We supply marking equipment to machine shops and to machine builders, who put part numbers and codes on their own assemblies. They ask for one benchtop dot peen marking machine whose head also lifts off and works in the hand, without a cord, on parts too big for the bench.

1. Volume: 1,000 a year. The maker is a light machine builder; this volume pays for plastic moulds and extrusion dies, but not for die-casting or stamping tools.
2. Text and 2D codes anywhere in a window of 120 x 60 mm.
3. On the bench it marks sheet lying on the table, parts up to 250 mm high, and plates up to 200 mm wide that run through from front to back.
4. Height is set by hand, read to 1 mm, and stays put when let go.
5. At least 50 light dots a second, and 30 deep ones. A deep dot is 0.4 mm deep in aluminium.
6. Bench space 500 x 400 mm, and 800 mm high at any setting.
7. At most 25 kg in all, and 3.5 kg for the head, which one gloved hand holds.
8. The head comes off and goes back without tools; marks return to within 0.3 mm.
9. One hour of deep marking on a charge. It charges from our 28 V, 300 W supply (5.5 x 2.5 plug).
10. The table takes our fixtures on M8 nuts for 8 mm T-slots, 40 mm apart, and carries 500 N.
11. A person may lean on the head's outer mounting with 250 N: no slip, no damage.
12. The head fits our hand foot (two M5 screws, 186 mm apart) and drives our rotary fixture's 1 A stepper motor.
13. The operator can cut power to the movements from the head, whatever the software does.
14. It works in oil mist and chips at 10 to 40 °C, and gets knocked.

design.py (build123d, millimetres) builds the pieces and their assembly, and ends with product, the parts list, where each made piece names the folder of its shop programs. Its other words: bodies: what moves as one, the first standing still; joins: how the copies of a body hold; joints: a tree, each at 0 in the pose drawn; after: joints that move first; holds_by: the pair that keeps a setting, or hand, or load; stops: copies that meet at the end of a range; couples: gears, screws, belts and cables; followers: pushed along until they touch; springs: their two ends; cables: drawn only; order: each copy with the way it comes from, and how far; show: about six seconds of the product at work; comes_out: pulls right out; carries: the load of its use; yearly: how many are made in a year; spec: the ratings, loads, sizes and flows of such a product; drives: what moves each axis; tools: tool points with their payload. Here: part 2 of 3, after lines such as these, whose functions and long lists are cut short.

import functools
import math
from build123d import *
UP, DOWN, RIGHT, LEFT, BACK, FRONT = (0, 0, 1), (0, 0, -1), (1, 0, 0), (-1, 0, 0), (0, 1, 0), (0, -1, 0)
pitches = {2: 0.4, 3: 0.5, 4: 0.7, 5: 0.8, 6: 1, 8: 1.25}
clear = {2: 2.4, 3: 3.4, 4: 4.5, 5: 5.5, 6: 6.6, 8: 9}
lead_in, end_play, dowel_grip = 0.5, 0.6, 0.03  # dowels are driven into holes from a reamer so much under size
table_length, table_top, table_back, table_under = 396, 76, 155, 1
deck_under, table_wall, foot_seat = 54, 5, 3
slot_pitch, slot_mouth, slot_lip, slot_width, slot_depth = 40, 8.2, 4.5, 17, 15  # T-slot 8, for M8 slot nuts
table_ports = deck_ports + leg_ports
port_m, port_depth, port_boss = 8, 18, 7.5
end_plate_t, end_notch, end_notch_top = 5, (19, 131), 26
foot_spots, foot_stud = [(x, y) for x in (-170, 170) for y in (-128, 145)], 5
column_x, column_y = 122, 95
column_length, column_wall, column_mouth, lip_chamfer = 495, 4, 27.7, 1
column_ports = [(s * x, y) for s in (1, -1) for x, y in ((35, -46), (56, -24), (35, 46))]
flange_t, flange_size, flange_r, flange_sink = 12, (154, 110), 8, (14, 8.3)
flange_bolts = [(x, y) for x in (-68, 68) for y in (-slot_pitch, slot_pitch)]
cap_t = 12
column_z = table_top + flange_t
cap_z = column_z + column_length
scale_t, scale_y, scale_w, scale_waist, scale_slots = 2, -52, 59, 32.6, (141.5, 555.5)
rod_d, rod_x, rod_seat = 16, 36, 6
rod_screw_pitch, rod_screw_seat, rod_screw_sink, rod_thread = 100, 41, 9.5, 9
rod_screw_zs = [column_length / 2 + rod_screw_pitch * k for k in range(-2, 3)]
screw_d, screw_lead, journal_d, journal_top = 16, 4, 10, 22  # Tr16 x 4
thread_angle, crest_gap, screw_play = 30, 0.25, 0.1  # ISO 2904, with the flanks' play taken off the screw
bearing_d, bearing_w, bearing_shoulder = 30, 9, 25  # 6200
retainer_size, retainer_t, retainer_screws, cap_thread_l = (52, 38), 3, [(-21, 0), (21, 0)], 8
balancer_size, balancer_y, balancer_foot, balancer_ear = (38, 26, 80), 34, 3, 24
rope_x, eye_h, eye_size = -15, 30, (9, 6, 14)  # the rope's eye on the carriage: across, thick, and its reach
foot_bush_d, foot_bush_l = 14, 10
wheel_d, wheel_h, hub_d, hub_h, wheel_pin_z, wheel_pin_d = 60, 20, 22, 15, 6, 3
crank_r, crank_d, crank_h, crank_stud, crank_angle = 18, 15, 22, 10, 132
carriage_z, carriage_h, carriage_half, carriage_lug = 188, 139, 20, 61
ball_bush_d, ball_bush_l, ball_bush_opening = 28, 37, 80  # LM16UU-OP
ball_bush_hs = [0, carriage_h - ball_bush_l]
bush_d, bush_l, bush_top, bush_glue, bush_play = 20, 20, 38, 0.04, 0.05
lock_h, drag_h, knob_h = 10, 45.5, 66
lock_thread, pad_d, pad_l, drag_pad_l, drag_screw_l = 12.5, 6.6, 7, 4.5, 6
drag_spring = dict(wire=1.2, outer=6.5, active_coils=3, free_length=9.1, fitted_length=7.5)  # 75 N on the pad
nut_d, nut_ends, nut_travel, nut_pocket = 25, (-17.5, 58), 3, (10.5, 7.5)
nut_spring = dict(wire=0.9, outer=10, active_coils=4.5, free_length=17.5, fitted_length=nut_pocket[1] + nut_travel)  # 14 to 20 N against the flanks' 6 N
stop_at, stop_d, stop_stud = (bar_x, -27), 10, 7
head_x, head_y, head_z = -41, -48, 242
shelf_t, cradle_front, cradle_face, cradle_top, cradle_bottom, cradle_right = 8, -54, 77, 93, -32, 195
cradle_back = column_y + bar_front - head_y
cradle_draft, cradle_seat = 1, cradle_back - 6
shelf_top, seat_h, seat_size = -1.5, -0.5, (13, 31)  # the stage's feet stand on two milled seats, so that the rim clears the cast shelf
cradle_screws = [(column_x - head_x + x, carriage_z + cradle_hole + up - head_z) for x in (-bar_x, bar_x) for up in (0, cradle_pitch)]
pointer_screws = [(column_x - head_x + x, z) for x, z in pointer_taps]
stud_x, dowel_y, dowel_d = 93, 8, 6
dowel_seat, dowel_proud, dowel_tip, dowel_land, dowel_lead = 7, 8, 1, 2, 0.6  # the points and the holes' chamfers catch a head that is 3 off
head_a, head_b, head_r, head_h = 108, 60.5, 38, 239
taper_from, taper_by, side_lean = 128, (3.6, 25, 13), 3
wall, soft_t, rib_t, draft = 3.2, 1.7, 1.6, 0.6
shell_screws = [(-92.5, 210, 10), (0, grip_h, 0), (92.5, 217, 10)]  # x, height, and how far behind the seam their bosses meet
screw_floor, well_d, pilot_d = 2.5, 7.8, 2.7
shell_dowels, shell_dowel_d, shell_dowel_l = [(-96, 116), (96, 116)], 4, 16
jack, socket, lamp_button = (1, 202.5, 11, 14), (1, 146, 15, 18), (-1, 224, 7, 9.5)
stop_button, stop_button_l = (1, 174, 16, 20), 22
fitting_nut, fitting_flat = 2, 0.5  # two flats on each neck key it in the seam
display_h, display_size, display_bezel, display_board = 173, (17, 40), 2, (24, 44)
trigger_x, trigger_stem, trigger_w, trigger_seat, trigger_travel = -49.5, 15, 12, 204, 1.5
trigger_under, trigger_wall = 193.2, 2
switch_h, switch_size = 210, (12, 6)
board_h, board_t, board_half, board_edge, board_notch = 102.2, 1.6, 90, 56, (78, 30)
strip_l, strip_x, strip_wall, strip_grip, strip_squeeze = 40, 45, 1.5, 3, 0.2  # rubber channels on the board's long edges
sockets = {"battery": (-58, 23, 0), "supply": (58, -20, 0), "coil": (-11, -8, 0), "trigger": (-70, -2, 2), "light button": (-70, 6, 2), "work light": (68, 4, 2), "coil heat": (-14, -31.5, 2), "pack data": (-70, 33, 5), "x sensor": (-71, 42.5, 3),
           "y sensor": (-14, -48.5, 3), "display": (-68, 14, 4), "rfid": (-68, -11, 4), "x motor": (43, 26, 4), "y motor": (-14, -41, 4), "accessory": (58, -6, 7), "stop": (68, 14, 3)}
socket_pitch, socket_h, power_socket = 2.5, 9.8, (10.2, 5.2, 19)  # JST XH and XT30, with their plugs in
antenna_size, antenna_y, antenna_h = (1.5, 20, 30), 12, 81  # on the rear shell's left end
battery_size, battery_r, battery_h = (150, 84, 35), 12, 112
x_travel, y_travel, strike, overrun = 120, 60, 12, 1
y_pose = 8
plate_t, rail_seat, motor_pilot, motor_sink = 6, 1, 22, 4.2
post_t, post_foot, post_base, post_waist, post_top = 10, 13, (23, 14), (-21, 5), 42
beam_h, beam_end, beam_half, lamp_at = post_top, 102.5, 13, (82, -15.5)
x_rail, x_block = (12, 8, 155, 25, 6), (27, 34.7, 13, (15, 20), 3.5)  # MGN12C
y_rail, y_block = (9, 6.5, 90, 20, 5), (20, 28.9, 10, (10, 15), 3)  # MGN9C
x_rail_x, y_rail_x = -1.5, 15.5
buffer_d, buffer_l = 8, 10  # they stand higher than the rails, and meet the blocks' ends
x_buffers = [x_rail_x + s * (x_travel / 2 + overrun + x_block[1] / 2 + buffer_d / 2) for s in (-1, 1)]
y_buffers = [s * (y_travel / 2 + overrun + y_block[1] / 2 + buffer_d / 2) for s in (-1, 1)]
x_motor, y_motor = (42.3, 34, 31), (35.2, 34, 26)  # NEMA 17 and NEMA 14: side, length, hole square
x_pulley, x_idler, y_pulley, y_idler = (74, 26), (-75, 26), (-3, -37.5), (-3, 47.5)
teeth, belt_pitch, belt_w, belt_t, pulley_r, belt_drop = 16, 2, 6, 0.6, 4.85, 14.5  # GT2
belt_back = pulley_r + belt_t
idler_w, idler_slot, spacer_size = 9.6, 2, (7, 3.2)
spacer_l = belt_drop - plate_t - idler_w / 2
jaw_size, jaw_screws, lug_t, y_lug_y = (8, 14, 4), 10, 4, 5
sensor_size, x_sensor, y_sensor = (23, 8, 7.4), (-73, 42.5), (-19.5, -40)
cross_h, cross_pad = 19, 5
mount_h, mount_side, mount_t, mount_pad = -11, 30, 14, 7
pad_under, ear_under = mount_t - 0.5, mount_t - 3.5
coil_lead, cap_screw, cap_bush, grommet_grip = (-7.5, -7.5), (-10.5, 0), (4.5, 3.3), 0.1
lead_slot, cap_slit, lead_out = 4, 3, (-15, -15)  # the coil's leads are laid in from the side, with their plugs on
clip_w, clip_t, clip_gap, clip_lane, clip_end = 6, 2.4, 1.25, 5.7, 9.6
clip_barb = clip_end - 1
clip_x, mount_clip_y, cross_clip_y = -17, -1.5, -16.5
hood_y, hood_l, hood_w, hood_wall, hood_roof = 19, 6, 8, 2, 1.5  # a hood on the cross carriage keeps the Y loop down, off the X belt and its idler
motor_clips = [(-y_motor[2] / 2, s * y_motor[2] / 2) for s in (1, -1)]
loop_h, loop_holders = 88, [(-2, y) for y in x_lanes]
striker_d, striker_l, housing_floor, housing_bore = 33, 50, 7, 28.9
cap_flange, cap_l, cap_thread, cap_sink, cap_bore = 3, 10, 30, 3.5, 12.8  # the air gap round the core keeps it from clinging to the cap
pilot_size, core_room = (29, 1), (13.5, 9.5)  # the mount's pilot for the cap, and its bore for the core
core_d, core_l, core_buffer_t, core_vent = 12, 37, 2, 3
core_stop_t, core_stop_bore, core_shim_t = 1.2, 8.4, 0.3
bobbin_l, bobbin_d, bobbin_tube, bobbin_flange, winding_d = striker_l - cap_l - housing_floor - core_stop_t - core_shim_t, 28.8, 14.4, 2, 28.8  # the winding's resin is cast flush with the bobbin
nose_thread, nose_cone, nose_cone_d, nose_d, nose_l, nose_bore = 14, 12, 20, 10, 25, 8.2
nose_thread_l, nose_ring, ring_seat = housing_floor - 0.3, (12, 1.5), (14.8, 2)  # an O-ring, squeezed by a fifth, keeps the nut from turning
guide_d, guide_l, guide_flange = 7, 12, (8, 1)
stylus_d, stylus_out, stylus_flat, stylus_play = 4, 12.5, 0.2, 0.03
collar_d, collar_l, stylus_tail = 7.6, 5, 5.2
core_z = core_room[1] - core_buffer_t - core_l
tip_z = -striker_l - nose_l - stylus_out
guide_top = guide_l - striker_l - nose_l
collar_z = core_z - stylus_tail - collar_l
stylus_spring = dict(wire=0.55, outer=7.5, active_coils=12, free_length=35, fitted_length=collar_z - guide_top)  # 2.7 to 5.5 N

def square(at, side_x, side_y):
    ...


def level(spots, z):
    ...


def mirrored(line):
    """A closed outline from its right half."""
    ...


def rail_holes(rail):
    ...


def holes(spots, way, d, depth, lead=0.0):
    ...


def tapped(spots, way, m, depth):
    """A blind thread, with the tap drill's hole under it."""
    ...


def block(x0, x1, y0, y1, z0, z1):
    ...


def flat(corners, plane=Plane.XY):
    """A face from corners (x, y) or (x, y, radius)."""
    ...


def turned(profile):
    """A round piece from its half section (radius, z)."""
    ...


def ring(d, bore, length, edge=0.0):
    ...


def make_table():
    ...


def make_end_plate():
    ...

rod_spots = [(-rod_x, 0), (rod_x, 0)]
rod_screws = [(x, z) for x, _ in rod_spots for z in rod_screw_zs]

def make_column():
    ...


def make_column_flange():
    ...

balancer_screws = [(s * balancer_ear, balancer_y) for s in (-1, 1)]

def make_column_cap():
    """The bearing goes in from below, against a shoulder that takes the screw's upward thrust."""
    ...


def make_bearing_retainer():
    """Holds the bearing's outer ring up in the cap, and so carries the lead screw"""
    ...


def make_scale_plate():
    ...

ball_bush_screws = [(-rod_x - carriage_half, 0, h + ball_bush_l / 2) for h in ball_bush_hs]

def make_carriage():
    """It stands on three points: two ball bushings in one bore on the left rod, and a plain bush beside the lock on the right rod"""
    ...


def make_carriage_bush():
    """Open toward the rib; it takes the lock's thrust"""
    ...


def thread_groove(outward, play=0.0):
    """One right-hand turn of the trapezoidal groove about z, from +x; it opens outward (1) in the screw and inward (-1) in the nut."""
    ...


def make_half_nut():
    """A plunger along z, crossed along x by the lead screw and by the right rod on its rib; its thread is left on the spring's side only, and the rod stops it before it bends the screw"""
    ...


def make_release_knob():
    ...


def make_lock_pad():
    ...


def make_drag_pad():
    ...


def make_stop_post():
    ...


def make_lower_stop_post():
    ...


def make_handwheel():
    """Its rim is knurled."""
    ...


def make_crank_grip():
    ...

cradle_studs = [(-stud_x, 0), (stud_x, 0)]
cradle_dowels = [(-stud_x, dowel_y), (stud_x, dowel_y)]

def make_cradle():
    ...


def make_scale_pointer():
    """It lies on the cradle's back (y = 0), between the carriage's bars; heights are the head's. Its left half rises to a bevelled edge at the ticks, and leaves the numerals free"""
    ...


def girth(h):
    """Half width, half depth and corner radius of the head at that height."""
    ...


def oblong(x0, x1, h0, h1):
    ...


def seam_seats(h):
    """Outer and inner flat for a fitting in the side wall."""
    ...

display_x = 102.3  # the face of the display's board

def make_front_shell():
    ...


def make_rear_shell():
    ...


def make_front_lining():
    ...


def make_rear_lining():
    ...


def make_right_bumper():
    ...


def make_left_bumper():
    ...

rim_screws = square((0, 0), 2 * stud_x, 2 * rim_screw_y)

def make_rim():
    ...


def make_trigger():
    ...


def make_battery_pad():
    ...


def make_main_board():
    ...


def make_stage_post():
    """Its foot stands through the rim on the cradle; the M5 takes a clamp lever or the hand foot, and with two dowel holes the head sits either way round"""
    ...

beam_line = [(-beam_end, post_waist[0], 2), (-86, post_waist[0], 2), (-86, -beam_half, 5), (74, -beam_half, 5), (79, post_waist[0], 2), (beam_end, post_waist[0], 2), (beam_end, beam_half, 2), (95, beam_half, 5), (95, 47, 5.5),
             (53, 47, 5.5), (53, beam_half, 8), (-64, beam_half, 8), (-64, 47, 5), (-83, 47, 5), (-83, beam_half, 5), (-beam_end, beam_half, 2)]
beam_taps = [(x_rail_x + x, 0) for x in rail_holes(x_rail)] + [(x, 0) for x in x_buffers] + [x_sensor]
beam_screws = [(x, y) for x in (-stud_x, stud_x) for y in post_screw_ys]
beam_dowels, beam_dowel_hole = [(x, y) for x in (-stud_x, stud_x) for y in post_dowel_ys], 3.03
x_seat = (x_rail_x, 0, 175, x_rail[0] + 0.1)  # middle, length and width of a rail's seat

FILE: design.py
y_seat = (y_rail_x, 0, 125, y_rail[0] + 0.1)


def belt_deck(pulley, motor, idler, turn):
    """Holes of a motor and its idler, in a plate that is being built."""
    holes([(*pulley, plate_t)], DOWN, motor_pilot + 0.05, plate_t, lead_in)
    holes(level(square(pulley, motor[2], motor[2]), 0), UP, clear[3], plate_t)
    holes(level(square(pulley, motor[2], motor[2]), 0), UP, 6, motor_sink)
    with BuildSketch() as slot:
        with Locations(idler):
            SlotCenterToCenter(idler_slot, 3.2, rotation=turn)
    extrude(slot.sketch, plate_t, mode=Mode.SUBTRACT)


def make_stage_beam():
    with BuildPart() as beam:
        extrude(flat(beam_line), plate_t)
        with BuildSketch():
            with Locations(x_seat[:2]):
                RectangleRounded(*x_seat[2:], 4.5)
        extrude(amount=rail_seat, mode=Mode.SUBTRACT)
        belt_deck(x_pulley, x_motor, x_idler, 0)
        holes(level(beam_taps, 0), UP, 3, plate_t)
        holes(level(beam_screws, 0), UP, clear[4], plate_t)
        holes(level(beam_dowels, 0), UP, beam_dowel_hole, plate_t)
        holes(level([lamp_at], 0), UP, 3.1, plate_t)
        holes(level([lamp_at], 0), UP, 6, motor_sink)
    return beam.part


cross_edge, hood_under = -18.5, plate_t + clip_gap
hood = (cross_edge - hood_w - hood_wall, cross_edge + hood_wall, hood_y - hood_l / 2, hood_y + hood_l / 2)
cross_line = [(-20.6, -55.1, 6.5), (21.5, -55.1, 6.5), (21.5, 54.5, 6), (-10, 54.5, 5), (cross_edge, 30, 8), (cross_edge, -3, 8), (clip_x - clip_end, -11, 3), (clip_x - clip_end, -42, 4)]
cross_taps = [(y_rail_x, y) for y in rail_holes(y_rail) + y_buffers] + [y_sensor, (clip_x, cross_clip_y)]
x_block_screws = square((x_rail_x, 0), *x_block[3])
cross_island = [(x, y, 3) for x, y in mirrored([(12.5, -beam_half), (12.5, beam_half)])]
x_belt_h, y_belt_h = beam_h + plate_t - belt_drop, cross_h + plate_t - belt_drop
x_lug = (-jaw_size[0] / 2, jaw_size[0] / 2, x_pulley[1] + belt_back, x_pulley[1] + belt_back + lug_t)
y_lug = (y_pulley[0] - belt_back - lug_t, y_pulley[0] - belt_back, y_lug_y - jaw_size[0] / 2, y_lug_y + jaw_size[0] / 2)
x_lug_top, y_lug_top = x_belt_h + jaw_size[1] / 2 - cross_h, y_belt_h + jaw_size[1] / 2 - mount_h
x_lug_holes = [(0, x_lug[3], x_belt_h + s * jaw_screws / 2 - cross_h) for s in (-1, 1)]
y_lug_holes = [(y_lug[0], y_lug_y, y_belt_h + s * jaw_screws / 2 - mount_h) for s in (-1, 1)]


def make_cross_carriage():
    with BuildPart() as cross:
        extrude(flat(cross_line), plate_t)
        extrude(flat(cross_island, Plane((x_rail_x, 0, plate_t))), cross_pad)
        add(block(*x_lug, plate_t, x_lug_top))
        add(block(*hood, 0, hood_under + hood_roof))
        add(block(cross_edge - hood_w, cross_edge, *hood[2:], 0, hood_under), mode=Mode.SUBTRACT)
        add(block(y_rail_x - y_seat[3] / 2, y_rail_x + y_seat[3] / 2, -y_seat[2] / 2, y_seat[2] / 2, 0, rail_seat), mode=Mode.SUBTRACT)
        belt_deck(y_pulley, y_motor, y_idler, 90)
        holes(level(cross_taps, 0), UP, 3, plate_t)
        holes(level(x_block_screws, 0), UP, clear[3], plate_t + cross_pad)
        holes(level(x_block_screws, 0), UP, 6, 4)
        holes(x_lug_holes, FRONT, clear[2], lug_t)
    return cross.part


y_block_screws = square((y_rail_x, 0), y_block[3][1], y_block[3][0])
mount_line = [(x, y, 4) for x, y in mirrored([(mount_side / 2, -mount_side / 2), (mount_side / 2, mount_side / 2)])]
mount_pad_line = [(y_rail_x + x, y, 2) for x, y in mirrored([(y_block[0] / 2 + 0.3, -9), (y_block[0] / 2 + 0.3, 9)])]
mount_ear_line = [(x, y, 2) for x, y in oblong(clip_x - clip_barb, -mount_side / 2 + 2, mount_clip_y - 5, mount_clip_y + 5)]


def lead_way(width, z):
    """A slot from the coil's leads to the outside."""
    with BuildSketch(Plane.XY.offset(z)) as way:
        SlotCenterPoint([(a + b) / 2 for a, b in zip(coil_lead, lead_out)], lead_out, width)
    return way.sketch


def make_coil_mount():
    """Bright block between the Y rail's block and the striker."""
    under = -pilot_size[1]
    with BuildPart() as mount:
        extrude(flat(mount_line), mount_t)
        extrude(flat(mount_pad_line, Plane.XY.offset(pad_under)), mount_t + mount_pad - pad_under)
        extrude(flat(mount_ear_line, Plane.XY.offset(ear_under)), mount_t - ear_under)
        add(block(*y_lug, mount_t, y_lug_top))
        Cylinder(pilot_size[0] / 2 - 0.04, pilot_size[1], align=(Align.CENTER, Align.CENTER, Align.MAX))
        holes([(0, 0, under)], UP, core_room[0], core_room[1] - under, 0.3)
        holes(level([(0, 0)], 0), UP, 2.5, mount_t)
        extrude(lead_way(lead_slot, under), mount_t - under, mode=Mode.SUBTRACT)
        holes([(clip_x, mount_clip_y, ear_under)], UP, 3, mount_t - ear_under)
        holes(level(y_block_screws, under), UP, clear[3], mount_t + mount_pad - under)
        tapped([(*cap_screw, under)], UP, 3, 9)
        holes(y_lug_holes, RIGHT, clear[2], lug_t)
    return mount.part


jaw_grooves = [belt_pitch * k for k in (-1.5, -0.5, 0.5, 1.5)]


def make_belt_jaw():
    """Its grooves take the belt's teeth, and two screws draw it against the carriage's lug."""
    with BuildPart() as jaw:
        Box(*jaw_size, align=(Align.CENTER, Align.CENTER, Align.MAX))
        with BuildSketch():
            with Locations(*[(x, 0) for x in jaw_grooves]):
                SlotCenterToCenter(belt_w - 0.4, 1, rotation=90)
        extrude(amount=-0.8, mode=Mode.SUBTRACT)
        holes([(0, s * jaw_screws / 2, 0) for s in (-1, 1)], DOWN, 2, jaw_size[2])
    return jaw.part


def make_idler_spacer():
    return ring(*spacer_size, spacer_l)


# ---- Striker
cap_screws = y_block_screws[:2] + [cap_screw]
cap_profile = [(cap_bore / 2, -cap_l), (cap_thread / 2 - 0.7, -cap_l), (cap_thread / 2, 0.7 - cap_l), (cap_thread / 2, -cap_flange - 2), (cap_thread / 2 - 0.8, -cap_flange - 2), (cap_thread / 2 - 0.8, -cap_flange), (striker_d / 2, -cap_flange), (striker_d / 2, -0.2),
               (pilot_size[0] / 2 + 0.3, -0.2), (pilot_size[0] / 2, -0.5), (pilot_size[0] / 2, -pilot_size[1]), (cap_bore / 2, -pilot_size[1])]


def make_coil_cap():
    """The magnet's upper pole."""
    with BuildPart() as cap:
        add(turned(cap_profile))
        holes(level(cap_screws, -cap_l), UP, clear[3], cap_l)
        with BuildSketch(Plane.XY.offset(-cap_l)):  # the screw heads' pockets open into the bore
            for x, y in cap_screws:
                SlotCenterPoint((x / 2, y / 2), (x, y), 6)
        extrude(amount=cap_sink, mode=Mode.SUBTRACT)
        holes(level([coil_lead], -cap_l), UP, cap_bush[0], cap_l)
        extrude(lead_way(cap_slit, -cap_l), cap_l, mode=Mode.SUBTRACT)
    return cap.part


housing_l, housing_thread_l = striker_l - cap_flange, 9.5


def make_coil_housing():
    r, bore, seat = striker_d / 2, housing_bore / 2, ring_seat[0] / 2
    return turned([(nose_thread / 2, ring_seat[1]), (seat, ring_seat[1]), (seat, 0.3), (seat + 0.3, 0), (r - 1, 0), (r, 1), (r, housing_l), (cap_thread / 2, housing_l), (cap_thread / 2, housing_l - housing_thread_l),
                   (bore, housing_l - housing_thread_l), (bore, housing_floor), (nose_thread / 2, housing_floor)])


def make_bobbin():
    """Also the core's guide; the leads' grommet keeps it from turning"""
    r, tube, bore = bobbin_d / 2, bobbin_tube / 2, core_d / 2 + 0.1
    with BuildPart() as bobbin:
        add(turned([(bore, 0), (r, 0), (r, bobbin_flange), (tube, bobbin_flange), (tube, bobbin_l - bobbin_flange), (r, bobbin_l - bobbin_flange), (r, bobbin_l), (bore, bobbin_l)]))
        holes(level([coil_lead], bobbin_l), DOWN, cap_bush[0] + 0.3, bobbin_flange)
    return bobbin.part


def make_core():
    return ring(core_d, 0, core_l, 0.3)


def make_core_buffer():
    return ring(core_d, core_vent, core_buffer_t)


def make_core_stop():
    """A hard washer under the bobbin: it takes a blow that misses the work, and keeps the core in while the stylus is changed"""
    return ring(bobbin_d, core_stop_bore, core_stop_t)


def make_core_shim():
    """A non-magnetic washer on the core stop: with it between them, the steel's remanence can't hold the core down against the spring"""
    return ring(bobbin_d, core_stop_bore, core_shim_t)


def make_nose_nut():
    """From the housing's underside: its thread goes up, and ends short of the core stop. The O-ring lies in its relief."""
    r, seat = nose_thread / 2, guide_l - guide_flange[1] - nose_l
    return turned([(guide_d / 2, -nose_l), (nose_d / 2 - 0.4, -nose_l), (nose_d / 2, 0.4 - nose_l), (nose_d / 2, -nose_cone), (nose_cone_d / 2, -1), (nose_cone_d / 2, 0), (r - 0.8, 0), (r - 0.8, ring_seat[1]), (r, ring_seat[1]),
                   (r, nose_thread_l - 0.7), (r - 0.7, nose_thread_l), (nose_bore / 2, nose_thread_l), (nose_bore / 2, seat), (guide_d / 2, seat)])


def make_stylus_guide():
    r, neck = guide_d / 2 + 0.015, guide_l - guide_flange[1]  # 0.03 tight in the nose nut
    bore = (stylus_d + stylus_play) / 2
    return turned([(bore, 0), (r - 0.3, 0), (r, 0.5), (r, neck), (guide_flange[0] / 2, neck), (guide_flange[0] / 2, guide_l), (bore, guide_l)])


def make_stylus():
    """Ground carbide with a 90 degree point. It is hardly magnetic, so it leaves the coil's air gap open; its tip's radius is a flat"""
    r, length = stylus_d / 2, core_z - tip_z
    return turned([(0, 0), (stylus_flat / 2, 0), (r, r - stylus_flat / 2), (r, length - 0.2), (r - 0.2, length), (0, length)])


def make_stylus_collar():
    return ring(collar_d, stylus_d + 0.1, collar_l)  # the spring's upper seat, silver-brazed on the stylus


def coil_spring(spring):
    return ring(spring["outer"], spring["outer"] - 2 * spring["wire"], spring["fitted_length"])


def make_stylus_spring():
    return coil_spring(stylus_spring)


def make_nut_spring():
    return coil_spring(nut_spring)


def make_drag_spring():
    return coil_spring(drag_spring)


# ---- Bought parts
keys = {"ISO4762": {2: 1.5, 3: 2.5, 4: 3, 5: 4, 8: 6}, "ISO7380": {3: 2, 4: 2.5, 5: 3, 8: 5}, "ISO10642": {3: 2}, "ISO4026": {3: 1.5, 4: 2, 8: 4}}


@functools.cache
def screw(kind, m, length):
    r = m / 2
    tip = [(0, -length), (0.78 * r, -length), (r, 0.12 * min(m, 5) - length)]
    if kind == "ISO4762":
        rim = {2: 3.8, 3: 5.5, 4: 7, 5: 8.5, 8: 13}[m] / 2
        profile, top = [*tip, (r, 0), (rim, 0), (rim, 0.9 * m), (rim - 0.1 * m, m), (0, m)], m
    elif kind == "ISO7380":
        rim, top = {3: 5.7, 4: 7.6, 5: 9.5, 8: 14}[m] / 2, 0.55 * m
        profile = [*tip, (r, 0), (rim, 0), (rim, 0.78 * top, 0.6 * top), (0.45 * rim, top), (0, top)]
    elif kind == "ISO10642":
        profile, top = [*tip, (r, -0.62 * m), (1.12 * m, 0), (0, 0)], 0
    elif kind == "ISO4026":
        profile, top = [*tip, (r, 0), (0, 0)], 0
    else:
        profile, top = [(0, -length), (0.35, -length), (r, 0.8 * m - length), (r, 0), (3.3, 0), (3.3, 2.9, 1.3), (0, 2.9)], 2.9
    with BuildPart() as piece:
        add(turned(profile))
        with BuildSketch(Plane.XY.offset(top)):
            if kind in keys:
                RegularPolygon(keys[kind][m] / 2, 6, major_radius=False)
            else:
                Rectangle(3.6, 0.8)
                Rectangle(0.8, 3.6)
        extrude(amount=-0.38 * m, mode=Mode.SUBTRACT)
    return piece.part


def hex_nut(across, m, height):
    with BuildPart() as nut:
        with BuildSketch():
            RegularPolygon(across / 2, 6, major_radius=False)
            Circle(m / 2, mode=Mode.SUBTRACT)
        extrude(amount=height)
    return nut.part


def make_lock_nut():
    with BuildPart() as nut:
        add(hex_nut(5.5, 3, 2.4))
        add(turned([(1.5, 2.4), (2.6, 2.4), (2.2, 4), (1.5, 4)]))
    return nut.part


def make_shell_dowel():
    """The knurl of its rear half stands 0.25 over size, and is drawn at its mean"""
    r, half = shell_dowel_d / 2, shell_dowel_l / 2
    return turned([(0, 0), (r - 0.4, 0), (r, 0.4), (r, half), (r + 0.04, half), (r + 0.04, shell_dowel_l - 0.4), (r - 0.4, shell_dowel_l), (0, shell_dowel_l)])


def locating_pin(diamond):
    """Pressed in under z = 0, with a 60 degree point. The diamond pin is relieved along x, and so forgives the posts' spacing."""
    r = dowel_d / 2
    point = (r - dowel_tip / 2) / math.tan(math.radians(30))
    with BuildPart() as piece:
        add(turned([(0, -dowel_seat), (r - 0.4, -dowel_seat), (r, 0.4 - dowel_seat), (r, dowel_proud - point), (dowel_tip / 2, dowel_proud), (0, dowel_proud)]))
        if diamond:
            for s in (-1, 1):
                extrude(flat([(s * x, y) for x, y in ((dowel_land / 2, -r), (r, -r), (r, r), (dowel_land / 2, r), (0.75 * r, 0))]), dowel_proud, mode=Mode.SUBTRACT)
    return piece.part


def make_guide_rod():
    with BuildPart() as rod:
        add(ring(rod_d - 0.01, 0, column_length + 2 * rod_seat, lead_in))
        tapped([(0, rod_d / 2, rod_seat + z) for z in rod_screw_zs], FRONT, 5, rod_thread)
    return rod.part


def make_ball_bushing():
    """Open toward +y."""
    half = ball_bush_d * math.tan(math.radians(ball_bush_opening / 2))
    with BuildPart() as bushing:
        add(ring(ball_bush_d - 0.01, rod_d, ball_bush_l, lead_in))
        extrude(flat([(0, 0), (half, ball_bush_d), (-half, ball_bush_d)]), ball_bush_l, mode=Mode.SUBTRACT)
    return bushing.part


def make_balancer():
    """A cased constant-force spring motor that hangs under z = 0 by two ears."""
    with BuildPart() as balancer:
        Box(*balancer_size, align=(Align.CENTER, Align.CENTER, Align.MAX))
        fillet(balancer.edges().filter_by(Axis.Y).group_by(Axis.Z)[0], 3)
        with BuildSketch():
            SlotCenterToCenter(2 * balancer_ear, 9)
        extrude(amount=-balancer_foot)
        holes([(x, 0, 0) for x, _ in balancer_screws], DOWN, clear[4], balancer_foot)
    return balancer.part


def make_rope_eye():
    """It lies on z = 0, with its ferrule along y."""
    across, thick, reach = eye_size
    with BuildPart() as eye:
        add(ring(across, 0, thick))
        add(Solid.make_cylinder(2, reach, Plane((0, 0, thick / 2), z_dir=BACK)))
        holes([(0, 0, 0)], UP, 4.3, thick)
    return eye.part


def make_slot_nut():
    with BuildPart() as nut:
        Box(15, slot_width - 1, 7, align=(Align.CENTER, Align.CENTER, Align.MAX))
        Box(15, slot_mouth - 0.3, 3, align=(Align.CENTER, Align.CENTER, Align.MIN))
        holes([(0, 0, 3)], DOWN, 8, 10)
    return nut.part


thread_top = column_length - 2  # heights on the lead screw are from the flange's top
thread_start = (carriage_z + knob_h - column_z + screw_lead * crank_angle / 360) % screw_lead  # so it meshes with the half nut


def make_lead_screw():
    top, r, groove = column_length + cap_t, journal_d / 2 - 0.015, thread_groove(1, screw_play)
    with BuildPart() as lead:
        add(turned([(0, -9), (r - 0.5, -9), (r, -8.5), (r, 1), (screw_d / 2 - 1, 1), (screw_d / 2, 2), (screw_d / 2, thread_top), (7, thread_top), (7, column_length), (journal_d / 2, column_length), (journal_d / 2, column_length + bearing_w),
                    (r, column_length + bearing_w), (r, top + journal_top - 0.5), (r - 0.5, top + journal_top), (0, top + journal_top)]))
        holes([(journal_d, 0, top + wheel_pin_z)], LEFT, wheel_pin_d, 2 * journal_d)
        add([Pos(0, 0, thread_start + screw_lead * k) * groove for k in range(-1, thread_top // screw_lead - 1)], mode=Mode.SUBTRACT)
    return lead.part


def clamp_lever(m, stud_l, shank, hub, reach, lift):
    """An adjustable lever: the stud points down from z = 0, the arm along x. shank and hub: across, high."""
    top = shank[1] + hub[1]
    with BuildPart() as lever:
        add(turned([(0, -stud_l), (m / 2 - 0.5, -stud_l), (m / 2, 0.5 - stud_l), (m / 2, 0), (shank[0] / 2, 0), (shank[0] / 2, shank[1]), (hub[0] / 2 - 1, shank[1]), (hub[0] / 2, shank[1] + 2), (hub[0] / 2, top, 1.5), (0, top)]))
        sections = []
        for share, thick, wide, up in ((0.04, 0.8, 0.8, -0.08), (0.3, 0.48, 0.72, 0.3), (0.6, 0.33, 0.68, 0.72), (0.85, 0.3, 0.68, 0.96), (1, 0.34, 0.6, 1)):
            back = top + up * lift
            corners = mirrored([(wide * hub[0] / 2, back - thick * hub[1], 1.5), (wide * hub[0] / 2, back, 1.5)])
            sections.append(flat(corners, Plane.YZ.offset(share * reach)))
        loft(sections)
        holes([(0, 0, top)], DOWN, 0.58 * hub[0], 3)
    return lever.part


def lever_button(hub):
    return turned([(0, -3), (0.28 * hub[0], -3), (0.28 * hub[0], 0.3 * hub[0], 0.8), (0, 0.3 * hub[0])])


lock_stud, lock_shank, lock_hub, lock_angle = 12, (12, 17), (20, 32), 47
head_stud, head_shank, head_hub, head_lever_angles = 16, (10, 4), (15, 19), (212, -64)


def ball_rail(rail):
    """Along x, standing on z = 0, with a race in each side."""
    width, height, length = rail[:3]
    with BuildPart() as piece:
        Box(length, width, height, align=(Align.CENTER, Align.CENTER, Align.MIN))
        for s in (-1, 1):
            add(block(-length / 2, length / 2, s * width / 2 - 0.8, s * width / 2 + 0.8, height - 3, height - 1.4), mode=Mode.SUBTRACT)
        holes([(x, 0, height) for x in rail_holes(rail)], DOWN, 3.5, height)
        holes([(x, 0, height) for x in rail_holes(rail)], DOWN, 6, height - rail_web)
    return piece.part


rail_web = 3.4


def rail_block(rail, size):
    width, length, height, pattern, deep = size
    with BuildPart() as piece:
        add(block(-length / 2, length / 2, -width / 2, width / 2, height / 4.5, height))
        add(block(-length, length, -rail[0] / 2 - 0.02, rail[0] / 2 + 0.02, 0, rail[1] + 0.1), mode=Mode.SUBTRACT)
        for s in (-1, 1):
            add(block(-length / 2, length / 2, s * rail[0] / 2 - 0.7, s * rail[0] / 2 + 0.7, rail[1] - 2.98, rail[1] - 1.42))
        holes(level(square((0, 0), *pattern), height), DOWN, 3, deep)
    return piece.part


def motor_outline(motor):
    with BuildSketch() as outline:
        Rectangle(motor[0], motor[0])
        chamfer(outline.vertices(), motor[0] / 10)
    return outline.sketch


motor_cap, motor_thread, shaft_l = 9, 5, 20


def motor_stator(motor):
    """The face at z = 0, the shaft down."""
    with BuildPart() as stator:
        extrude(motor_outline(motor), motor[1] - motor_cap)
        Cylinder(motor_pilot / 2, 2, align=(Align.CENTER, Align.CENTER, Align.MAX))
        holes([(0, 0, -2)], UP, 5.1, 8)
        holes([(0, 0, 6)], UP, motor[0] / 2 + 0.4, motor[1])
        holes(level(square((0, 0), motor[2], motor[2]), 0), UP, 3, motor_thread)
    return stator.part


def motor_end_cap(motor, taps=()):
    with BuildPart() as cap:
        extrude(motor_outline(motor), motor_cap)
        holes([(0, 0, 0)], UP, 5.1, motor_cap - 2)
        holes(level(taps, motor_cap), DOWN, 3, motor_thread)
    return cap.part


def motor_rotor(motor):
    stack = motor[1] - motor_cap - 0.2
    with BuildPart() as rotor:
        add(turned([(0, -shaft_l), (2.2, -shaft_l), (2.5, 0.3 - shaft_l), (2.5, 6.2), (motor[0] / 4, 6.2), (motor[0] / 4, stack), (2.5, stack), (2.5, stack + 6), (0, stack + 6)]))
        add(block(2, 3, -3, 3, -shaft_l, -4), mode=Mode.SUBTRACT)
    return rotor.part


pulley_screw = 6.5  # over the belt's middle


def toothed_wheel(bore, hub):
    """A 16-tooth GT2 wheel with flanges, about the belt's middle."""
    with BuildPart() as wheel:
        with BuildSketch():
            Circle(pulley_r)
            with PolarLocations(pulley_r - 0.2, teeth):
                Circle(0.55, mode=Mode.SUBTRACT)
        extrude(amount=3.5, both=True)
        add(Solid.make_cylinder(7, 0.8, Plane((0, 0, -4.3))))
        add(Solid.make_cylinder(7, 0.8 + hub, Plane((0, 0, 3.5))))
        holes([(0, 0, -5)], UP, bore, 20)
        if hub:
            holes([(0, 0, pulley_screw)], RIGHT, 3, 7)
    return wheel.part


def timing_belt(span):
    """Along x from the origin; its teeth lie in the pulleys' and the jaw's grooves and are left off"""
    with BuildPart() as belt:
        with BuildSketch():
            with Locations((span / 2, 0)):
                SlotCenterToCenter(span, 2 * belt_back)
                SlotCenterToCenter(span, 2 * pulley_r, mode=Mode.SUBTRACT)
        extrude(amount=belt_w / 2, both=True)
    return belt.part


def make_home_sensor():
    """It hangs under z = 0 by one screw, looks sideways from its far end, and has its lead at the near one."""
    with BuildPart() as sensor:
        add(block(-5, sensor_size[0] - 5, -sensor_size[1] / 2, sensor_size[1] / 2, -sensor_size[2], 0))
        holes([(0, 0, 0)], DOWN, 3.2, sensor_size[2])
    return sensor.part


def make_battery():
    with BuildPart() as pack:
        Box(*battery_size, align=(Align.CENTER, Align.CENTER, Align.MIN))
        fillet(pack.edges().filter_by(Axis.X), battery_r)
        fillet(pack.faces().filter_by(Axis.X).edges(), 5)
        holes([(-battery_size[0] / 2, 24, battery_size[2] / 2)], RIGHT, 9, 4)
    return pack.part


def seam_fitting(fitting, length, proud, mouth):
    """A rear-mounted panel fitting: the wall's outside is z = 0, its flange lies inside, and its threaded neck has two flats."""
    side, h, hole, flange = fitting
    inside = seam_seats(h)[1] - seam_seats(h)[0]
    with BuildPart() as piece:
        add(turned([(0, -length), (hole / 2 - 1, -length), (hole / 2 - 1, inside - 1.5), (flange / 2, inside - 1.5), (flange / 2, inside), (hole / 2, inside), (hole / 2, proud, 0.4), (0, proud)]))
        for s in (-1, 1):
            add(block(*sorted((s * (hole / 2 - fitting_flat), s * hole)), -hole, hole, inside, proud), mode=Mode.SUBTRACT)
        if mouth:
            holes([(0, 0, proud)], DOWN, mouth, 7)
            with Locations((0, 0, proud - 7)):
                with PolarLocations(3.2 * (mouth > 8), 7 if mouth > 8 else 1):
                    Cylinder(0.6 if mouth > 8 else 1.2, 6, align=(Align.CENTER, Align.CENTER, Align.MIN))
    return piece.part


def latching_button(fitting, length):
    """An emergency stop: the wall's outside is z = 0, and the shell's halves close round its neck, between its bezel and its ring nut."""
    side, h, hole, flange = fitting
    inside, r = seam_seats(h)[1] - seam_seats(h)[0], hole / 2
    with BuildPart() as piece:
        add(turned([(0, -length), (r - 1, -length), (r - 1, inside - fitting_nut), (flange / 2, inside - fitting_nut), (flange / 2, inside), (r, inside), (r, 0), (flange / 2, 0),
                    (flange / 2, 2), (r - 2, 2), (r - 2, 6), (12, 6), (12, 13, 3), (0, 13)]))
        for s in (-1, 1):
            add(block(*sorted((s * (r - fitting_flat), s * hole)), -hole, hole, inside, 0), mode=Mode.SUBTRACT)
    return piece.part


def ring_nut(fitting):
    with BuildPart() as nut:
        add(ring(fitting[3], fitting[2], fitting_nut, 0.3))
        with BuildSketch(Plane.XY.offset(fitting_nut)):
            Rectangle(fitting[3] + 1, 1.2)
        extrude(amount=-0.7, mode=Mode.SUBTRACT)
    return nut.part


def display_piece(bezel):
    """The display's glass, or the bright frame round it."""
    glass = [size - 2 * display_bezel for size in display_size]
    with BuildPart() as piece:
        with BuildSketch():
            if bezel:
                RectangleRounded(*display_size, 3)
            RectangleRounded(*glass, 1, mode=Mode.SUBTRACT if bezel else Mode.ADD)
        extrude(amount=girth(display_h)[0] - display_x + (0.4 if bezel else -0.2))
    return piece.part


def make_board_strip():
    """A rubber channel along x that pinches the board's edge, which lies at y = 0 and z = 0; the fins squeeze it from outside."""
    high, gap = board_t / 2 + strip_wall, board_t / 2 - 0.05
    half = [(0, gap), (-strip_grip, gap), (-strip_grip, high), (strip_wall - 1, high), (strip_wall, high - 1)]
    with BuildPart() as strip:
        extrude(flat([*half, *((y, -z) for y, z in reversed(half))], Plane.YZ), strip_l / 2, both=True)
    return strip.part

def board_socket(pins):
    """A header with its keyed plug, standing on z = 0."""
    length, width, height = (socket_pitch * (pins + 1), 5.75, socket_h) if pins else power_socket
    with BuildPart() as pair:
        Box(length, width, 0.7 * height, align=(Align.CENTER, Align.CENTER, Align.MIN))
        Box(length - 1, width - 1.6, height, align=(Align.CENTER, Align.CENTER, Align.MIN))
    return pair.part


def make_cable_holder():
    """A nylon post that hangs under z = 0 and ends in a flat clip, for leads along x."""
    length, half = board_h - loop_h, clip_w / 2
    with BuildPart() as holder:
        Cylinder(3, length - 1, align=(Align.CENTER, Align.CENTER, Align.MAX))
        add(block(-2, 2, -half - 1.5, half + 1, -length - 2, -length + 2))
        add(block(-2, 2, -half, half, -length - clip_gap / 2, -length + clip_gap / 2), mode=Mode.SUBTRACT)
        add(block(-2, 2, half, half + 1, -length - 0.25, -length + 0.25), mode=Mode.SUBTRACT)
        holes([(0, 0, 0)], DOWN, 3, 8)
    return holder.part


def make_cable_clip():
    """It stands on z = 0; leads along y are pushed in from the side, under its sprung tongue."""
    root = 2 * clip_lane - clip_barb
    with BuildPart() as clip:
        extrude(flat([(-clip_w / 2, 0), (root, 0), (root, clip_gap), (clip_barb, clip_gap), (clip_barb, 0.5), (clip_end, clip_gap), (clip_end, clip_t), (-clip_w / 2, clip_t)], Plane.XZ), clip_w / 2, both=True)
        holes([(0, 0, 0)], UP, 3.2, clip_t)
    return clip.part


def make_lead_grommet():
    """A split sleeve, open toward the slit in the coil cap."""
    length = cap_l + bobbin_flange - pilot_size[1]
    with BuildPart() as grommet:
        add(ring(cap_bush[0] + grommet_grip, cap_bush[1], length, 0.2))
        extrude(Pos(*(-v for v in coil_lead)) * lead_way(1.3, 0), length, mode=Mode.SUBTRACT)
    return grommet.part


def make_o_ring(bore, cord):
    with BuildPart() as o_ring:
        Torus((bore + cord) / 2, cord / 2)
    return o_ring.part


def make_foot():
    return turned([(0, -foot_seat), (5, -foot_seat), (6, 0), (2, 0), (2, foot_stud), (0, foot_stud)])


def make_buffer():
    return turned([(0, -4.5), (1.5, -4.5), (1.5, 0), (buffer_d / 2, 0), (buffer_d / 2, buffer_l, 1), (0, buffer_l)])


def make_lamp():
    with BuildPart() as lamp:
        add(turned([(0, 0), (1.9, 0), (1.9, 1), (1.5, 1), (1.5, 5.3, 1.4), (0, 5.3)]))
        add(block(-1.5, 1.5, -0.25, 0.25, -4, 0))
    return lamp.part


# ---- Where things stand
column_at = lambda x, y, z: Pos(column_x + x, column_y + y, z)
head_at = lambda x, y, h: Pos(head_x + x, head_y + y, head_z + h)
stylus_at = lambda x, y, h: head_at(x, y + y_pose, h)
striker_at = lambda z: stylus_at(0, 0, mount_h + z)
spot = lambda place: [round(v, 3) for v in place.position]
flip, to_right, to_left, to_back, to_front, half_turn = Rot(180, 0, 0), Rot(0, 90, 0), Rot(0, -90, 0), Rot(-90, 0, 0), Rot(90, 0, 0), Rot(0, 0, 180)
wheel_z = cap_z + cap_t
wheel_at = column_at(0, 0, wheel_z) * Rot(0, 0, crank_angle)
on_rod = lambda h, x=0: column_at(rod_x + rod_d / 2 + x, 0, carriage_z + h) * to_right
lock_at = on_rod(lock_h, pad_l + lock_stud) * Rot(0, 0, lock_angle)
knob_z = carriage_z + knob_h
head_levers = [head_at(x, y, -shelf_t) * Rot(0, 0, angle) * flip for (x, y), angle in zip(cradle_studs, head_lever_angles)]
x_deck, y_deck = beam_h + plate_t, cross_h + plate_t
drives_at = [(x_pulley, x_idler, x_deck), (y_pulley, y_idler, y_deck)]
x_rail_at, y_rail_at = head_at(x_rail_x, 0, beam_h + rail_seat) * flip, head_at(y_rail_x, 0, cross_h + rail_seat) * Rot(0, 0, 90) * flip
sideways = lambda fitting, x: head_at(fitting[0] * x, 0, fitting[1]) * (to_right if fitting[0] > 0 else to_left)
outside_of = lambda fitting: sideways(fitting, seam_seats(fitting[1])[0])
display_at = head_at(-display_x, 0, display_h) * to_left * Rot(0, 0, 90)
antenna_at = head_at(wall - head_a, 0, antenna_h) * Rot(0, 0, -side_lean) * Pos(0, antenna_y)
eye_at = column_at(rope_x, carriage_half, carriage_z + eye_h) * to_back * half_turn
motor_top = y_deck + y_motor[1]
clips_at = [stylus_at(clip_x, mount_clip_y, mount_h + mount_t) * half_turn, head_at(clip_x, cross_clip_y, y_deck) * half_turn, *[head_at(y_pulley[0] + x, y_pulley[1] + y, motor_top) * Rot(0, 0, -math.copysign(90, y)) for x, y in motor_clips]]
trigger_top = trigger_seat + trigger_wall
sockets_at = lambda pins: [head_at(x, y, board_h) * flip for x, y, count in sockets.values() if count == pins]

if __name__ == "__main__":
    end_plate, rod, bushing, foot, slot_nut = make_end_plate(), make_guide_rod(), make_ball_bushing(), make_foot(), make_slot_nut()
    head_lever, head_button, shell_dowel, beam_dowel = clamp_lever(5, head_stud, head_shank, head_hub, 44, 9), lever_button(head_hub), make_shell_dowel(), ring(3, 0, 10, 0.3)
    left_bumper, right_bumper, post, jaw, spacer, sensor, buffer = make_left_bumper(), make_right_bumper(), make_stage_post(), make_belt_jaw(), make_idler_spacer(), make_home_sensor(), make_buffer()
    pulley, idler, idler_race, washer, nut = toothed_wheel(5.02, 5), toothed_wheel(5.6, 0), ring(5.5, 3.05, idler_w), ring(7, 3.2, 0.5), make_lock_nut()
    holder, clip, strip = make_cable_holder(), make_cable_clip(), make_board_strip()
    socket_of = {pins: board_socket(pins) for pins in (0, 2, 3, 4, 5, 7)}
    assembly = Compound(children=[
        make_table(),  # Table-1
        *[Pos(x, 0, 0) * Plane.YZ.location * end_plate for x in (-table_length / 2 - end_plate_t, table_length / 2)],  # End plate
        *[Pos(s * (table_length / 2 + end_plate_t), y, z) * Rot(0, s * 90, 0) * screw("ISO7380", port_m, 20) for s in (-1, 1) for y, z in table_ports],  # Table screw
        *[Pos(x, y, foot_seat) * foot for x, y in foot_spots],  # Foot
        *[column_at(x, y, table_top - slot_lip) * slot_nut for x, y in flange_bolts],  # Slot nut
        *[column_at(x, y, column_z) * screw("ISO7380", 8, 25) for x, y in flange_bolts],  # Flange screw
        column_at(0, 0, table_top) * make_column_flange(),  # Column flange-1
        *[column_at(x, y, table_top + flange_sink[1]) * flip * screw("ISO4762", port_m, 20) for x, y in column_ports],  # Column screw
        column_at(0, 0, column_z) * make_column(),  # Column-1
        column_at(0, scale_y + scale_t, column_z) * to_front * make_scale_plate(),  # Scale plate-1
        column_at(0, 0, cap_z) * make_column_cap(),  # Column cap-1
        *[column_at(x, y, wheel_z) * screw("ISO7380", port_m, 25) for x, y in column_ports],  # Cap screw
        column_at(*stop_at, cap_z) * flip * make_stop_post(),  # Stop post-1
        column_at(*stop_at, column_z) * make_lower_stop_post(),  # Lower stop post-1
        *[column_at(x, y, column_z - rod_seat) * rod for x, y in rod_spots],  # Guide rod
        *[column_at(x, rod_screw_seat, column_z + z) * to_back * screw("ISO4762", 5, 40) for x, z in rod_screws],  # Rod screw
        column_at(0, 0, column_z - foot_bush_l) * ring(foot_bush_d + 0.03, journal_d + 0.02, foot_bush_l, 0.3),  # Screw bush-1
        column_at(0, 0, cap_z) * ring(bearing_d, 16.8, bearing_w, 0.3),  # Bearing outer ring-1
        column_at(0, 0, cap_z) * ring(16.4, journal_d, bearing_w),  # Bearing inner ring-1
        column_at(0, 0, cap_z - retainer_t) * make_bearing_retainer(),  # Bearing retainer-1
        *[column_at(x, y, cap_z - retainer_t) * flip * screw("ISO7380", 4, 10) for x, y in retainer_screws],  # Retainer screw
        column_at(0, balancer_y, cap_z) * make_balancer(),  # Balancer-1
        *[column_at(x, y, cap_z - balancer_foot) * flip * screw("ISO7380", 4, 10) for x, y in balancer_screws],  # Balancer screw
        eye_at * make_rope_eye(),  # Rope eye-1
        eye_at * Pos(0, 0, eye_size[1]) * screw("ISO7380", 4, 12),  # Eye screw-1
        column_at(0, 0, column_z) * Rot(0, 0, crank_angle) * make_lead_screw(),  # Lead screw-1
        wheel_at * make_handwheel(),  # Handwheel-1
        wheel_at * Pos(-10, 0, wheel_pin_z) * to_right * ring(wheel_pin_d, 0, 20, 0.3),  # Wheel pin-1
        wheel_at * Pos(crank_r, 0, hub_h + wheel_h) * make_crank_grip(),  # Crank grip-1
        column_at(0, 0, carriage_z) * make_carriage(),  # Carriage-1
        *[column_at(-rod_x, 0, carriage_z + h) * bushing for h in ball_bush_hs],  # Ball bushing
        *[column_at(x, y, carriage_z + h) * to_left * screw("ISO4026", 4, carriage_half - ball_bush_d / 2) for x, y, h in ball_bush_screws],  # Bushing screw
        column_at(rod_x, 0, carriage_z + bush_top - bush_l) * make_carriage_bush(),  # Carriage bush-1
        on_rod(drag_h) * make_drag_pad(),  # Drag pad-1
        on_rod(drag_h, drag_pad_l) * make_drag_spring(),  # Drag spring-1
        on_rod(drag_h, drag_pad_l + drag_spring["fitted_length"] + drag_screw_l) * screw("ISO4026", 8, drag_screw_l),  # Drag screw-1
        column_at(0, 0, knob_z) * to_right * make_half_nut(),  # Half nut-1
        column_at(nut_ends[0] - nut_travel, 0, knob_z) * to_right * make_nut_spring(),  # Nut spring-1
        column_at(nut_ends[1], 0, knob_z) * to_right * make_release_knob(),  # Release knob-1
        on_rod(lock_h) * make_lock_pad(),  # Lock pad-1
        lock_at * clamp_lever(8, lock_stud, lock_shank, lock_hub, 79, 11),  # Lock lever-1
        lock_at * Pos(0, 0, lock_shank[1] + lock_hub[1]) * lever_button(lock_hub),  # Lock lever button-1
        head_at(0, 0, 0) * make_cradle(),  # Cradle-1
        *[head_at(x, cradle_seat, z) * to_front * screw("ISO7380", 5, 16) for x, z in cradle_screws],  # Cradle screw
        head_at(column_x - head_x, cradle_back, 0) * make_scale_pointer(),  # Scale pointer-1
        *[head_at(x, cradle_seat, z) * to_front * screw("ISO7380", 3, 10) for x, z in pointer_screws],  # Pointer screw
        head_at(*cradle_dowels[1], seat_h) * locating_pin(False),  # Cradle dowel-1
        head_at(*cradle_dowels[0], seat_h) * locating_pin(True),  # Cradle diamond pin-1
        *[place * head_lever for place in head_levers],  # Head lever
        *[place * Pos(0, 0, head_shank[1] + head_hub[1]) * head_button for place in head_levers],  # Head lever button
        head_at(0, 0, 0) * make_rear_shell(),  # Rear shell-1
        head_at(0, 0, 0) * half_turn * make_front_shell(),  # Front shell-1
        head_at(0, 0, 0) * make_rear_lining(),  # Rear lining-1
        head_at(0, 0, 0) * half_turn * make_front_lining(),  # Front lining-1
        *[head_at(0, 0, 0) * turn * left_bumper for turn in (Rot(), half_turn)],  # Left bumper
        *[head_at(0, 0, 0) * turn * right_bumper for turn in (Rot(), half_turn)],  # Right bumper
        *[head_at(x, y - screw_floor, h) * to_front * screw("TAPPING", 3.5, 13) for x, h, y in shell_screws],  # Shell screw
        *[head_at(x, -shell_dowel_l / 2, h) * to_back * shell_dowel for x, h in shell_dowels],  # Shell dowel
        head_at(0, 0, 0) * make_rim(),  # Rim-1
        *[head_at(x, y, 0.1) * flip * screw("ISO10642", 3, 10) for x, y in rim_screws],  # Rim screw
        head_at(*lamp_at, x_deck + 1) * flip * make_lamp(),  # Work light-1
        head_at(trigger_x, 0, trigger_under) * make_trigger(),  # Trigger-1
        head_at(trigger_x, 0, switch_h) * (block(-6, 6, -6, 6, 0, switch_size[1]) - Solid.make_cylinder(2.05, 4)),  # Trigger switch-1
        head_at(trigger_x, 0, trigger_top) * ring(4, 0, switch_h - trigger_top + 4 - trigger_travel),  # Trigger switch plunger-1
        outside_of(jack) * seam_fitting(jack, 13, 2.4, 6),  # Supply jack-1
        outside_of(jack) * ring_nut(jack),  # Supply jack nut-1
        outside_of(socket) * seam_fitting(socket, 14, 4.6, 12),  # Accessory socket-1
        outside_of(socket) * ring_nut(socket),  # Accessory socket nut-1
        outside_of(lamp_button) * seam_fitting(lamp_button, 14, 2.4, 0),  # Light button-1
        outside_of(lamp_button) * ring_nut(lamp_button),  # Light button nut-1
        outside_of(stop_button) * latching_button(stop_button, stop_button_l),  # Stop button-1
        display_at * display_piece(False),  # Display-1
        display_at * display_piece(True),  # Display bezel-1
        display_at * block(-display_board[0] / 2, display_board[0] / 2, -display_board[1] / 2, display_board[1] / 2, -1.6, 0),  # Display board-1
        antenna_at * block(0, antenna_size[0], -antenna_size[1] / 2, antenna_size[1] / 2, -antenna_size[2] / 2, antenna_size[2] / 2),  # RFID antenna-1
        head_at(0, 0, board_h + board_t) * flip * make_main_board(),  # Main board-1
        *[head_at(0, 0, board_h + board_t / 2) * turn * Pos(x, board_edge) * strip for turn in (Rot(), half_turn) for x in (-strip_x, strip_x)],  # Board strip
        *[place * socket_of[0] for place in sockets_at(0)],  # Power connector
        *[place * socket_of[2] for place in sockets_at(2)],  # Two-pin connector
        *[place * socket_of[3] for place in sockets_at(3)],  # Three-pin connector
        *[place * socket_of[4] for place in sockets_at(4)],  # Four-pin connector
        *[place * socket_of[5] for place in sockets_at(5)],  # Five-pin connector
        *[place * socket_of[7] for place in sockets_at(7)],  # Seven-pin connector
        *[head_at(x, y, board_h) * holder for x, y in loop_holders],  # Cable holder
        *[head_at(x, y, board_h + board_t) * screw("ISO7380", 3, 8) for x, y in loop_holders],  # Holder screw
        head_at(0, 0, battery_h) * make_battery(),  # Battery-1
        head_at(0, 0, battery_h + battery_size[2]) * make_battery_pad(),  # Battery pad-1
        *[head_at(x, y, 0) * post for x, y in cradle_studs],  # Stage post
        head_at(0, 0, beam_h) * make_stage_beam(),  # Stage beam-1
        *[head_at(x, y, x_deck) * screw("ISO4762", 4, 14) for x, y in beam_screws],  # Beam screw
        *[head_at(x, y, post_top - 6) * beam_dowel for x, y in beam_dowels],  # Beam dowel
        x_rail_at * ball_rail(x_rail),  # X rail-1
        x_rail_at * rail_block(x_rail, x_block),  # X rail block-1
        y_rail_at * ball_rail(y_rail),  # Y rail-1
        Pos(0, y_pose) * y_rail_at * rail_block(y_rail, y_block),  # Y rail block-1
        *[place * Pos(x, 0, rail_web) * screw("ISO4762", 3, 8) for place, rail in ((x_rail_at, x_rail), (y_rail_at, y_rail)) for x in rail_holes(rail)],  # Rail screw
        *[head_at(*place) * flip * buffer for place in [(x, 0, beam_h + rail_seat) for x in x_buffers] + [(y_rail_x, y, cross_h + rail_seat) for y in y_buffers]],  # Buffer
        head_at(*x_pulley, x_deck) * motor_stator(x_motor),  # X motor-1
        head_at(*x_pulley, x_deck + x_motor[1] - motor_cap) * motor_end_cap(x_motor),  # X motor end cap-1
        head_at(*x_pulley, x_deck) * motor_rotor(x_motor),  # X motor rotor-1
        head_at(*y_pulley, y_deck) * motor_stator(y_motor),  # Y motor-1
        head_at(*y_pulley, y_deck + y_motor[1] - motor_cap) * motor_end_cap(y_motor, motor_clips),  # Y motor end cap-1
        head_at(*y_pulley, y_deck) * motor_rotor(y_motor),  # Y motor rotor-1
        *[head_at(x, y, deck - plate_t + motor_sink) * flip * screw("ISO4762", 3, 6) for (at, _, deck), motor in zip(drives_at, (x_motor, y_motor)) for x, y in square(at, motor[2], motor[2])],  # Motor screw
        *[head_at(*at, deck - belt_drop) * pulley for at, _, deck in drives_at],  # Pulley
        *[head_at(at[0] + 6, at[1], deck - belt_drop + pulley_screw) * to_right * screw("ISO4026", 3, 4) for at, _, deck in drives_at],  # Pulley screw
        *[head_at(*at, deck - belt_drop) * idler for _, at, deck in drives_at],  # Idler
        *[head_at(*at, deck - belt_drop - idler_w / 2) * idler_race for _, at, deck in drives_at],  # Idler race
        *[head_at(*at, deck - plate_t - spacer_l) * spacer for _, at, deck in drives_at],  # Idler spacer
        *[head_at(*at, deck - belt_drop - idler_w / 2) * flip * screw("ISO7380", 3, 25) for _, at, deck in drives_at],  # Idler screw
        *[head_at(*at, deck) * washer for _, at, deck in drives_at],  # Idler washer
        *[head_at(*at, deck + 0.5) * nut for _, at, deck in drives_at],  # Idler nut
        head_at(*x_idler, x_belt_h) * timing_belt(x_pulley[0] - x_idler[0]),  # X belt-1
        head_at(*y_pulley, y_belt_h) * Rot(0, 0, 90) * timing_belt(y_idler[1] - y_pulley[1]),  # Y belt-1
        head_at(0, x_pulley[1] + pulley_r, x_belt_h) * to_back * jaw,  # Belt jaw-1
        stylus_at(y_pulley[0] - pulley_r, y_lug_y, y_belt_h) * Rot(0, 0, 90) * to_back * jaw,  # Belt jaw-2
        *[head_at(x, y, cross_h + z) * to_back * screw("ISO4762", 2, 8) for x, y, z in x_lug_holes],  # Jaw screw
        *[stylus_at(x, y, mount_h + z) * to_left * screw("ISO4762", 2, 8) for x, y, z in y_lug_holes],  # Jaw screw
        head_at(*x_sensor, beam_h) * sensor,  # Home sensor-1
        head_at(*y_sensor, cross_h) * Rot(0, 0, 90) * sensor,  # Home sensor-2
        *[head_at(*at, h - sensor_size[2]) * flip * screw("ISO4762", 3, 12) for at, h in ((x_sensor, beam_h), (y_sensor, cross_h))],  # Sensor screw
        head_at(0, 0, cross_h) * make_cross_carriage(),  # Cross carriage-1
        *[place * clip for place in clips_at],  # Cable clip
        *[place * Pos(0, 0, clip_t) * screw("ISO7380", 3, 6) for place in clips_at],  # Clip screw
        *[head_at(x, y, cross_h + 4) * flip * screw("ISO4762", 3, 10) for x, y in x_block_screws],  # Cross screw
        striker_at(0) * make_coil_mount(),  # Coil mount-1
        *[stylus_at(x, y, mount_h + pad_under) * flip * screw("ISO7380", 3, 10) for x, y in y_block_screws[2:]],  # Mount screw
        striker_at(0) * make_coil_cap(),  # Coil cap-1
        striker_at(-cap_l - bobbin_flange) * Pos(*coil_lead) * make_lead_grommet(),  # Coil lead grommet-1
        *[striker_at(cap_sink - cap_l) * Pos(x, y) * flip * screw("ISO4762", 3, 30) for x, y in cap_screws[:2]],  # Coil cap screw
        striker_at(cap_sink - cap_l) * Pos(*cap_screw) * flip * screw("ISO4762", 3, 12),  # Coil cap short screw-1
        striker_at(-striker_l) * make_coil_housing(),  # Coil housing-1
        striker_at(housing_floor - striker_l) * make_core_stop(),  # Core stop-1
        striker_at(housing_floor + core_stop_t - striker_l) * make_core_shim(),  # Core shim-1
        striker_at(-cap_l - bobbin_l) * make_bobbin(),  # Bobbin-1
        striker_at(bobbin_flange - cap_l - bobbin_l) * ring(winding_d, bobbin_tube, bobbin_l - 2 * bobbin_flange),  # Winding-1
        striker_at(core_z + core_l) * make_core_buffer(),  # Core buffer-1
        striker_at(core_z) * make_core(),  # Core-1
        striker_at(tip_z) * make_stylus(),  # Stylus-1
        striker_at(collar_z) * make_stylus_collar(),  # Stylus collar-1
        striker_at(guide_top) * make_stylus_spring(),  # Stylus spring-1
        striker_at(guide_top - guide_l) * make_stylus_guide(),  # Stylus guide-1
        striker_at(-striker_l) * make_nose_nut(),  # Nose nut-1
        striker_at(ring_seat[1] / 2 - striker_l) * make_o_ring(*nose_ring),  # Nose ring-1
    ])


def copies(name, *numbers):
    return [f"{name}-{n}" for n in (range(1, numbers[0] + 1) if len(numbers) == 1 else range(numbers[0], numbers[1] + 1))]


def ones(*names):
    return [f"{name}-1" for name in names]


def made(name, material, finish, **more):
    return {name: {"folder": name.lower().replace(" ", "_"), "material": material, "finish": finish, **more}}


def bought(name, what, finish=None, material=None, **more):
    return {name: {"bought": what, **({"finish": finish} if finish else {}), **({"material": material} if material else {}), **more}}


def thread(male, d, start, end, pitch=None):
    return {"male": male, "d": d, "pitch": pitch or pitches[d], "from": list(start), "to": list(end)}


def put(what, way=None, travel=30, **more):
    return {"put": what if isinstance(what, list) else [what], **({"from": list(way), "travel": travel} if way else {}), **more}


def motor_parts(axis, motor, name, grams, rear=()):
    taps = [thread(False, 3, (x, y, 0), (x, y, motor_thread)) for x, y in square((0, 0), motor[2], motor[2])]
    rear_taps = [thread(False, 3, (x, y, motor_cap), (x, y, motor_cap - motor_thread)) for x, y in rear]
    return {**bought(f"{axis} motor", name, "blackened steel", "steel", grams=0.62 * grams, threads=taps), **bought(f"{axis} motor end cap", name, "aluminium", "aluminium", grams=0.13 * grams, threads=rear_taps),
            **bought(f"{axis} motor rotor", name, "steel", "steel", grams=0.25 * grams)}


def rail_parts(axis, size, name, grams):
    taps = [thread(False, 3, (x, y, size[2]), (x, y, size[2] - size[4])) for x, y in square((0, 0), *size[3])]
    return {**bought(f"{axis} rail", name, "steel", "stainless steel", grams=grams[0]), **bought(f"{axis} rail block", name, "steel", "stainless steel", grams=grams[1], threads=taps)}


def fitting_parts(name, fitting, what, finish, grams):
    return {**bought(name, f"{what}, rear mount", finish, "brass", grams=grams, threads=[thread(True, fitting[2], (0, 0, -1), (0, 0, fitting_nut + 0.4), 0.75)]),
            **bought(f"{name} nut", f"slotted ring nut M{fitting[2]}x0.75", finish, "brass", threads=[thread(False, fitting[2], (0, 0, 0), (0, 0, fitting_nut), 0.75)])}


def idler_steps(n):
    return [put(f"Idler spacer-{n}", DOWN), put([f"Idler race-{n}", f"Idler-{n}"], DOWN), put(f"Idler screw-{n}", DOWN, 40), put(f"Idler washer-{n}", UP), put(f"Idler nut-{n}", UP)]


def motor_group(axis, n):
    return {"group": f"{axis} drive", "steps": [put(ones(f"{axis} motor", f"{axis} motor end cap", f"{axis} motor rotor")), put(f"Pulley-{n}", DOWN), put(f"Pulley screw-{n}", RIGHT, 10)]}


def clip_steps(*numbers):
    return [put([f"Cable clip-{n}" for n in numbers], UP), put([f"Clip screw-{n}" for n in numbers], UP)]


black, anodised, yellow, grey, soft_black = "#1d1d1f paint", "black anodised", "#ffd21e plastic", "#2c2c2e paint", "#2b2b2d plastic"
belt_ratio = 360 / (teeth * belt_pitch)  # degrees a millimetre
lock_open = 90
clamps = {"left clamp": 1, "right clamp": 2}
unscrewed = 360 * math.ceil((head_stud - shelf_t - seat_h) / pitches[5])
y_block_aside = {"Y rail block-1": [0, -y_travel / 2 - y_pose, 0]}
pin_way = (math.cos(math.radians(crank_angle)), math.sin(math.radians(crank_angle)), 0)
fixed_stage = ones("Stage beam", "X rail", "X motor", "X motor end cap", "X belt", "Idler race", "Idler spacer", "Idler screw", "Idler washer", "Idler nut", "Home sensor", "Sensor screw", "Work light")
fixed_stage += copies("Stage post", 2) + copies("Beam screw", 4) + copies("Beam dowel", 4) + copies("Rail screw", 6) + copies("Buffer", 2) + copies("Motor screw", 4)
housing = ones("Rear shell", "Front shell", "Rear lining", "Front lining", "Rim", "Trigger switch", "Supply jack", "Supply jack nut", "Accessory socket", "Accessory socket nut", "Light button", "Light button nut", "Stop button", "Display", "Display bezel", "Display board", "RFID antenna", "Main board", "Battery", "Battery pad")
housing += copies("Left bumper", 2) + copies("Right bumper", 2) + copies("Shell screw", 3) + copies("Shell dowel", 2) + copies("Rim screw", 4) + copies("Cable holder", 2) + copies("Holder screw", 2) + copies("Board strip", 4)

connector_names = {0: "Power connector", 2: "Two-pin connector", 3: "Three-pin connector", 4: "Four-pin connector", 5: "Five-pin connector", 7: "Seven-pin connector"}
connectors = [copy for pins, name in connector_names.items() for copy in copies(name, len(sockets_at(pins)))]
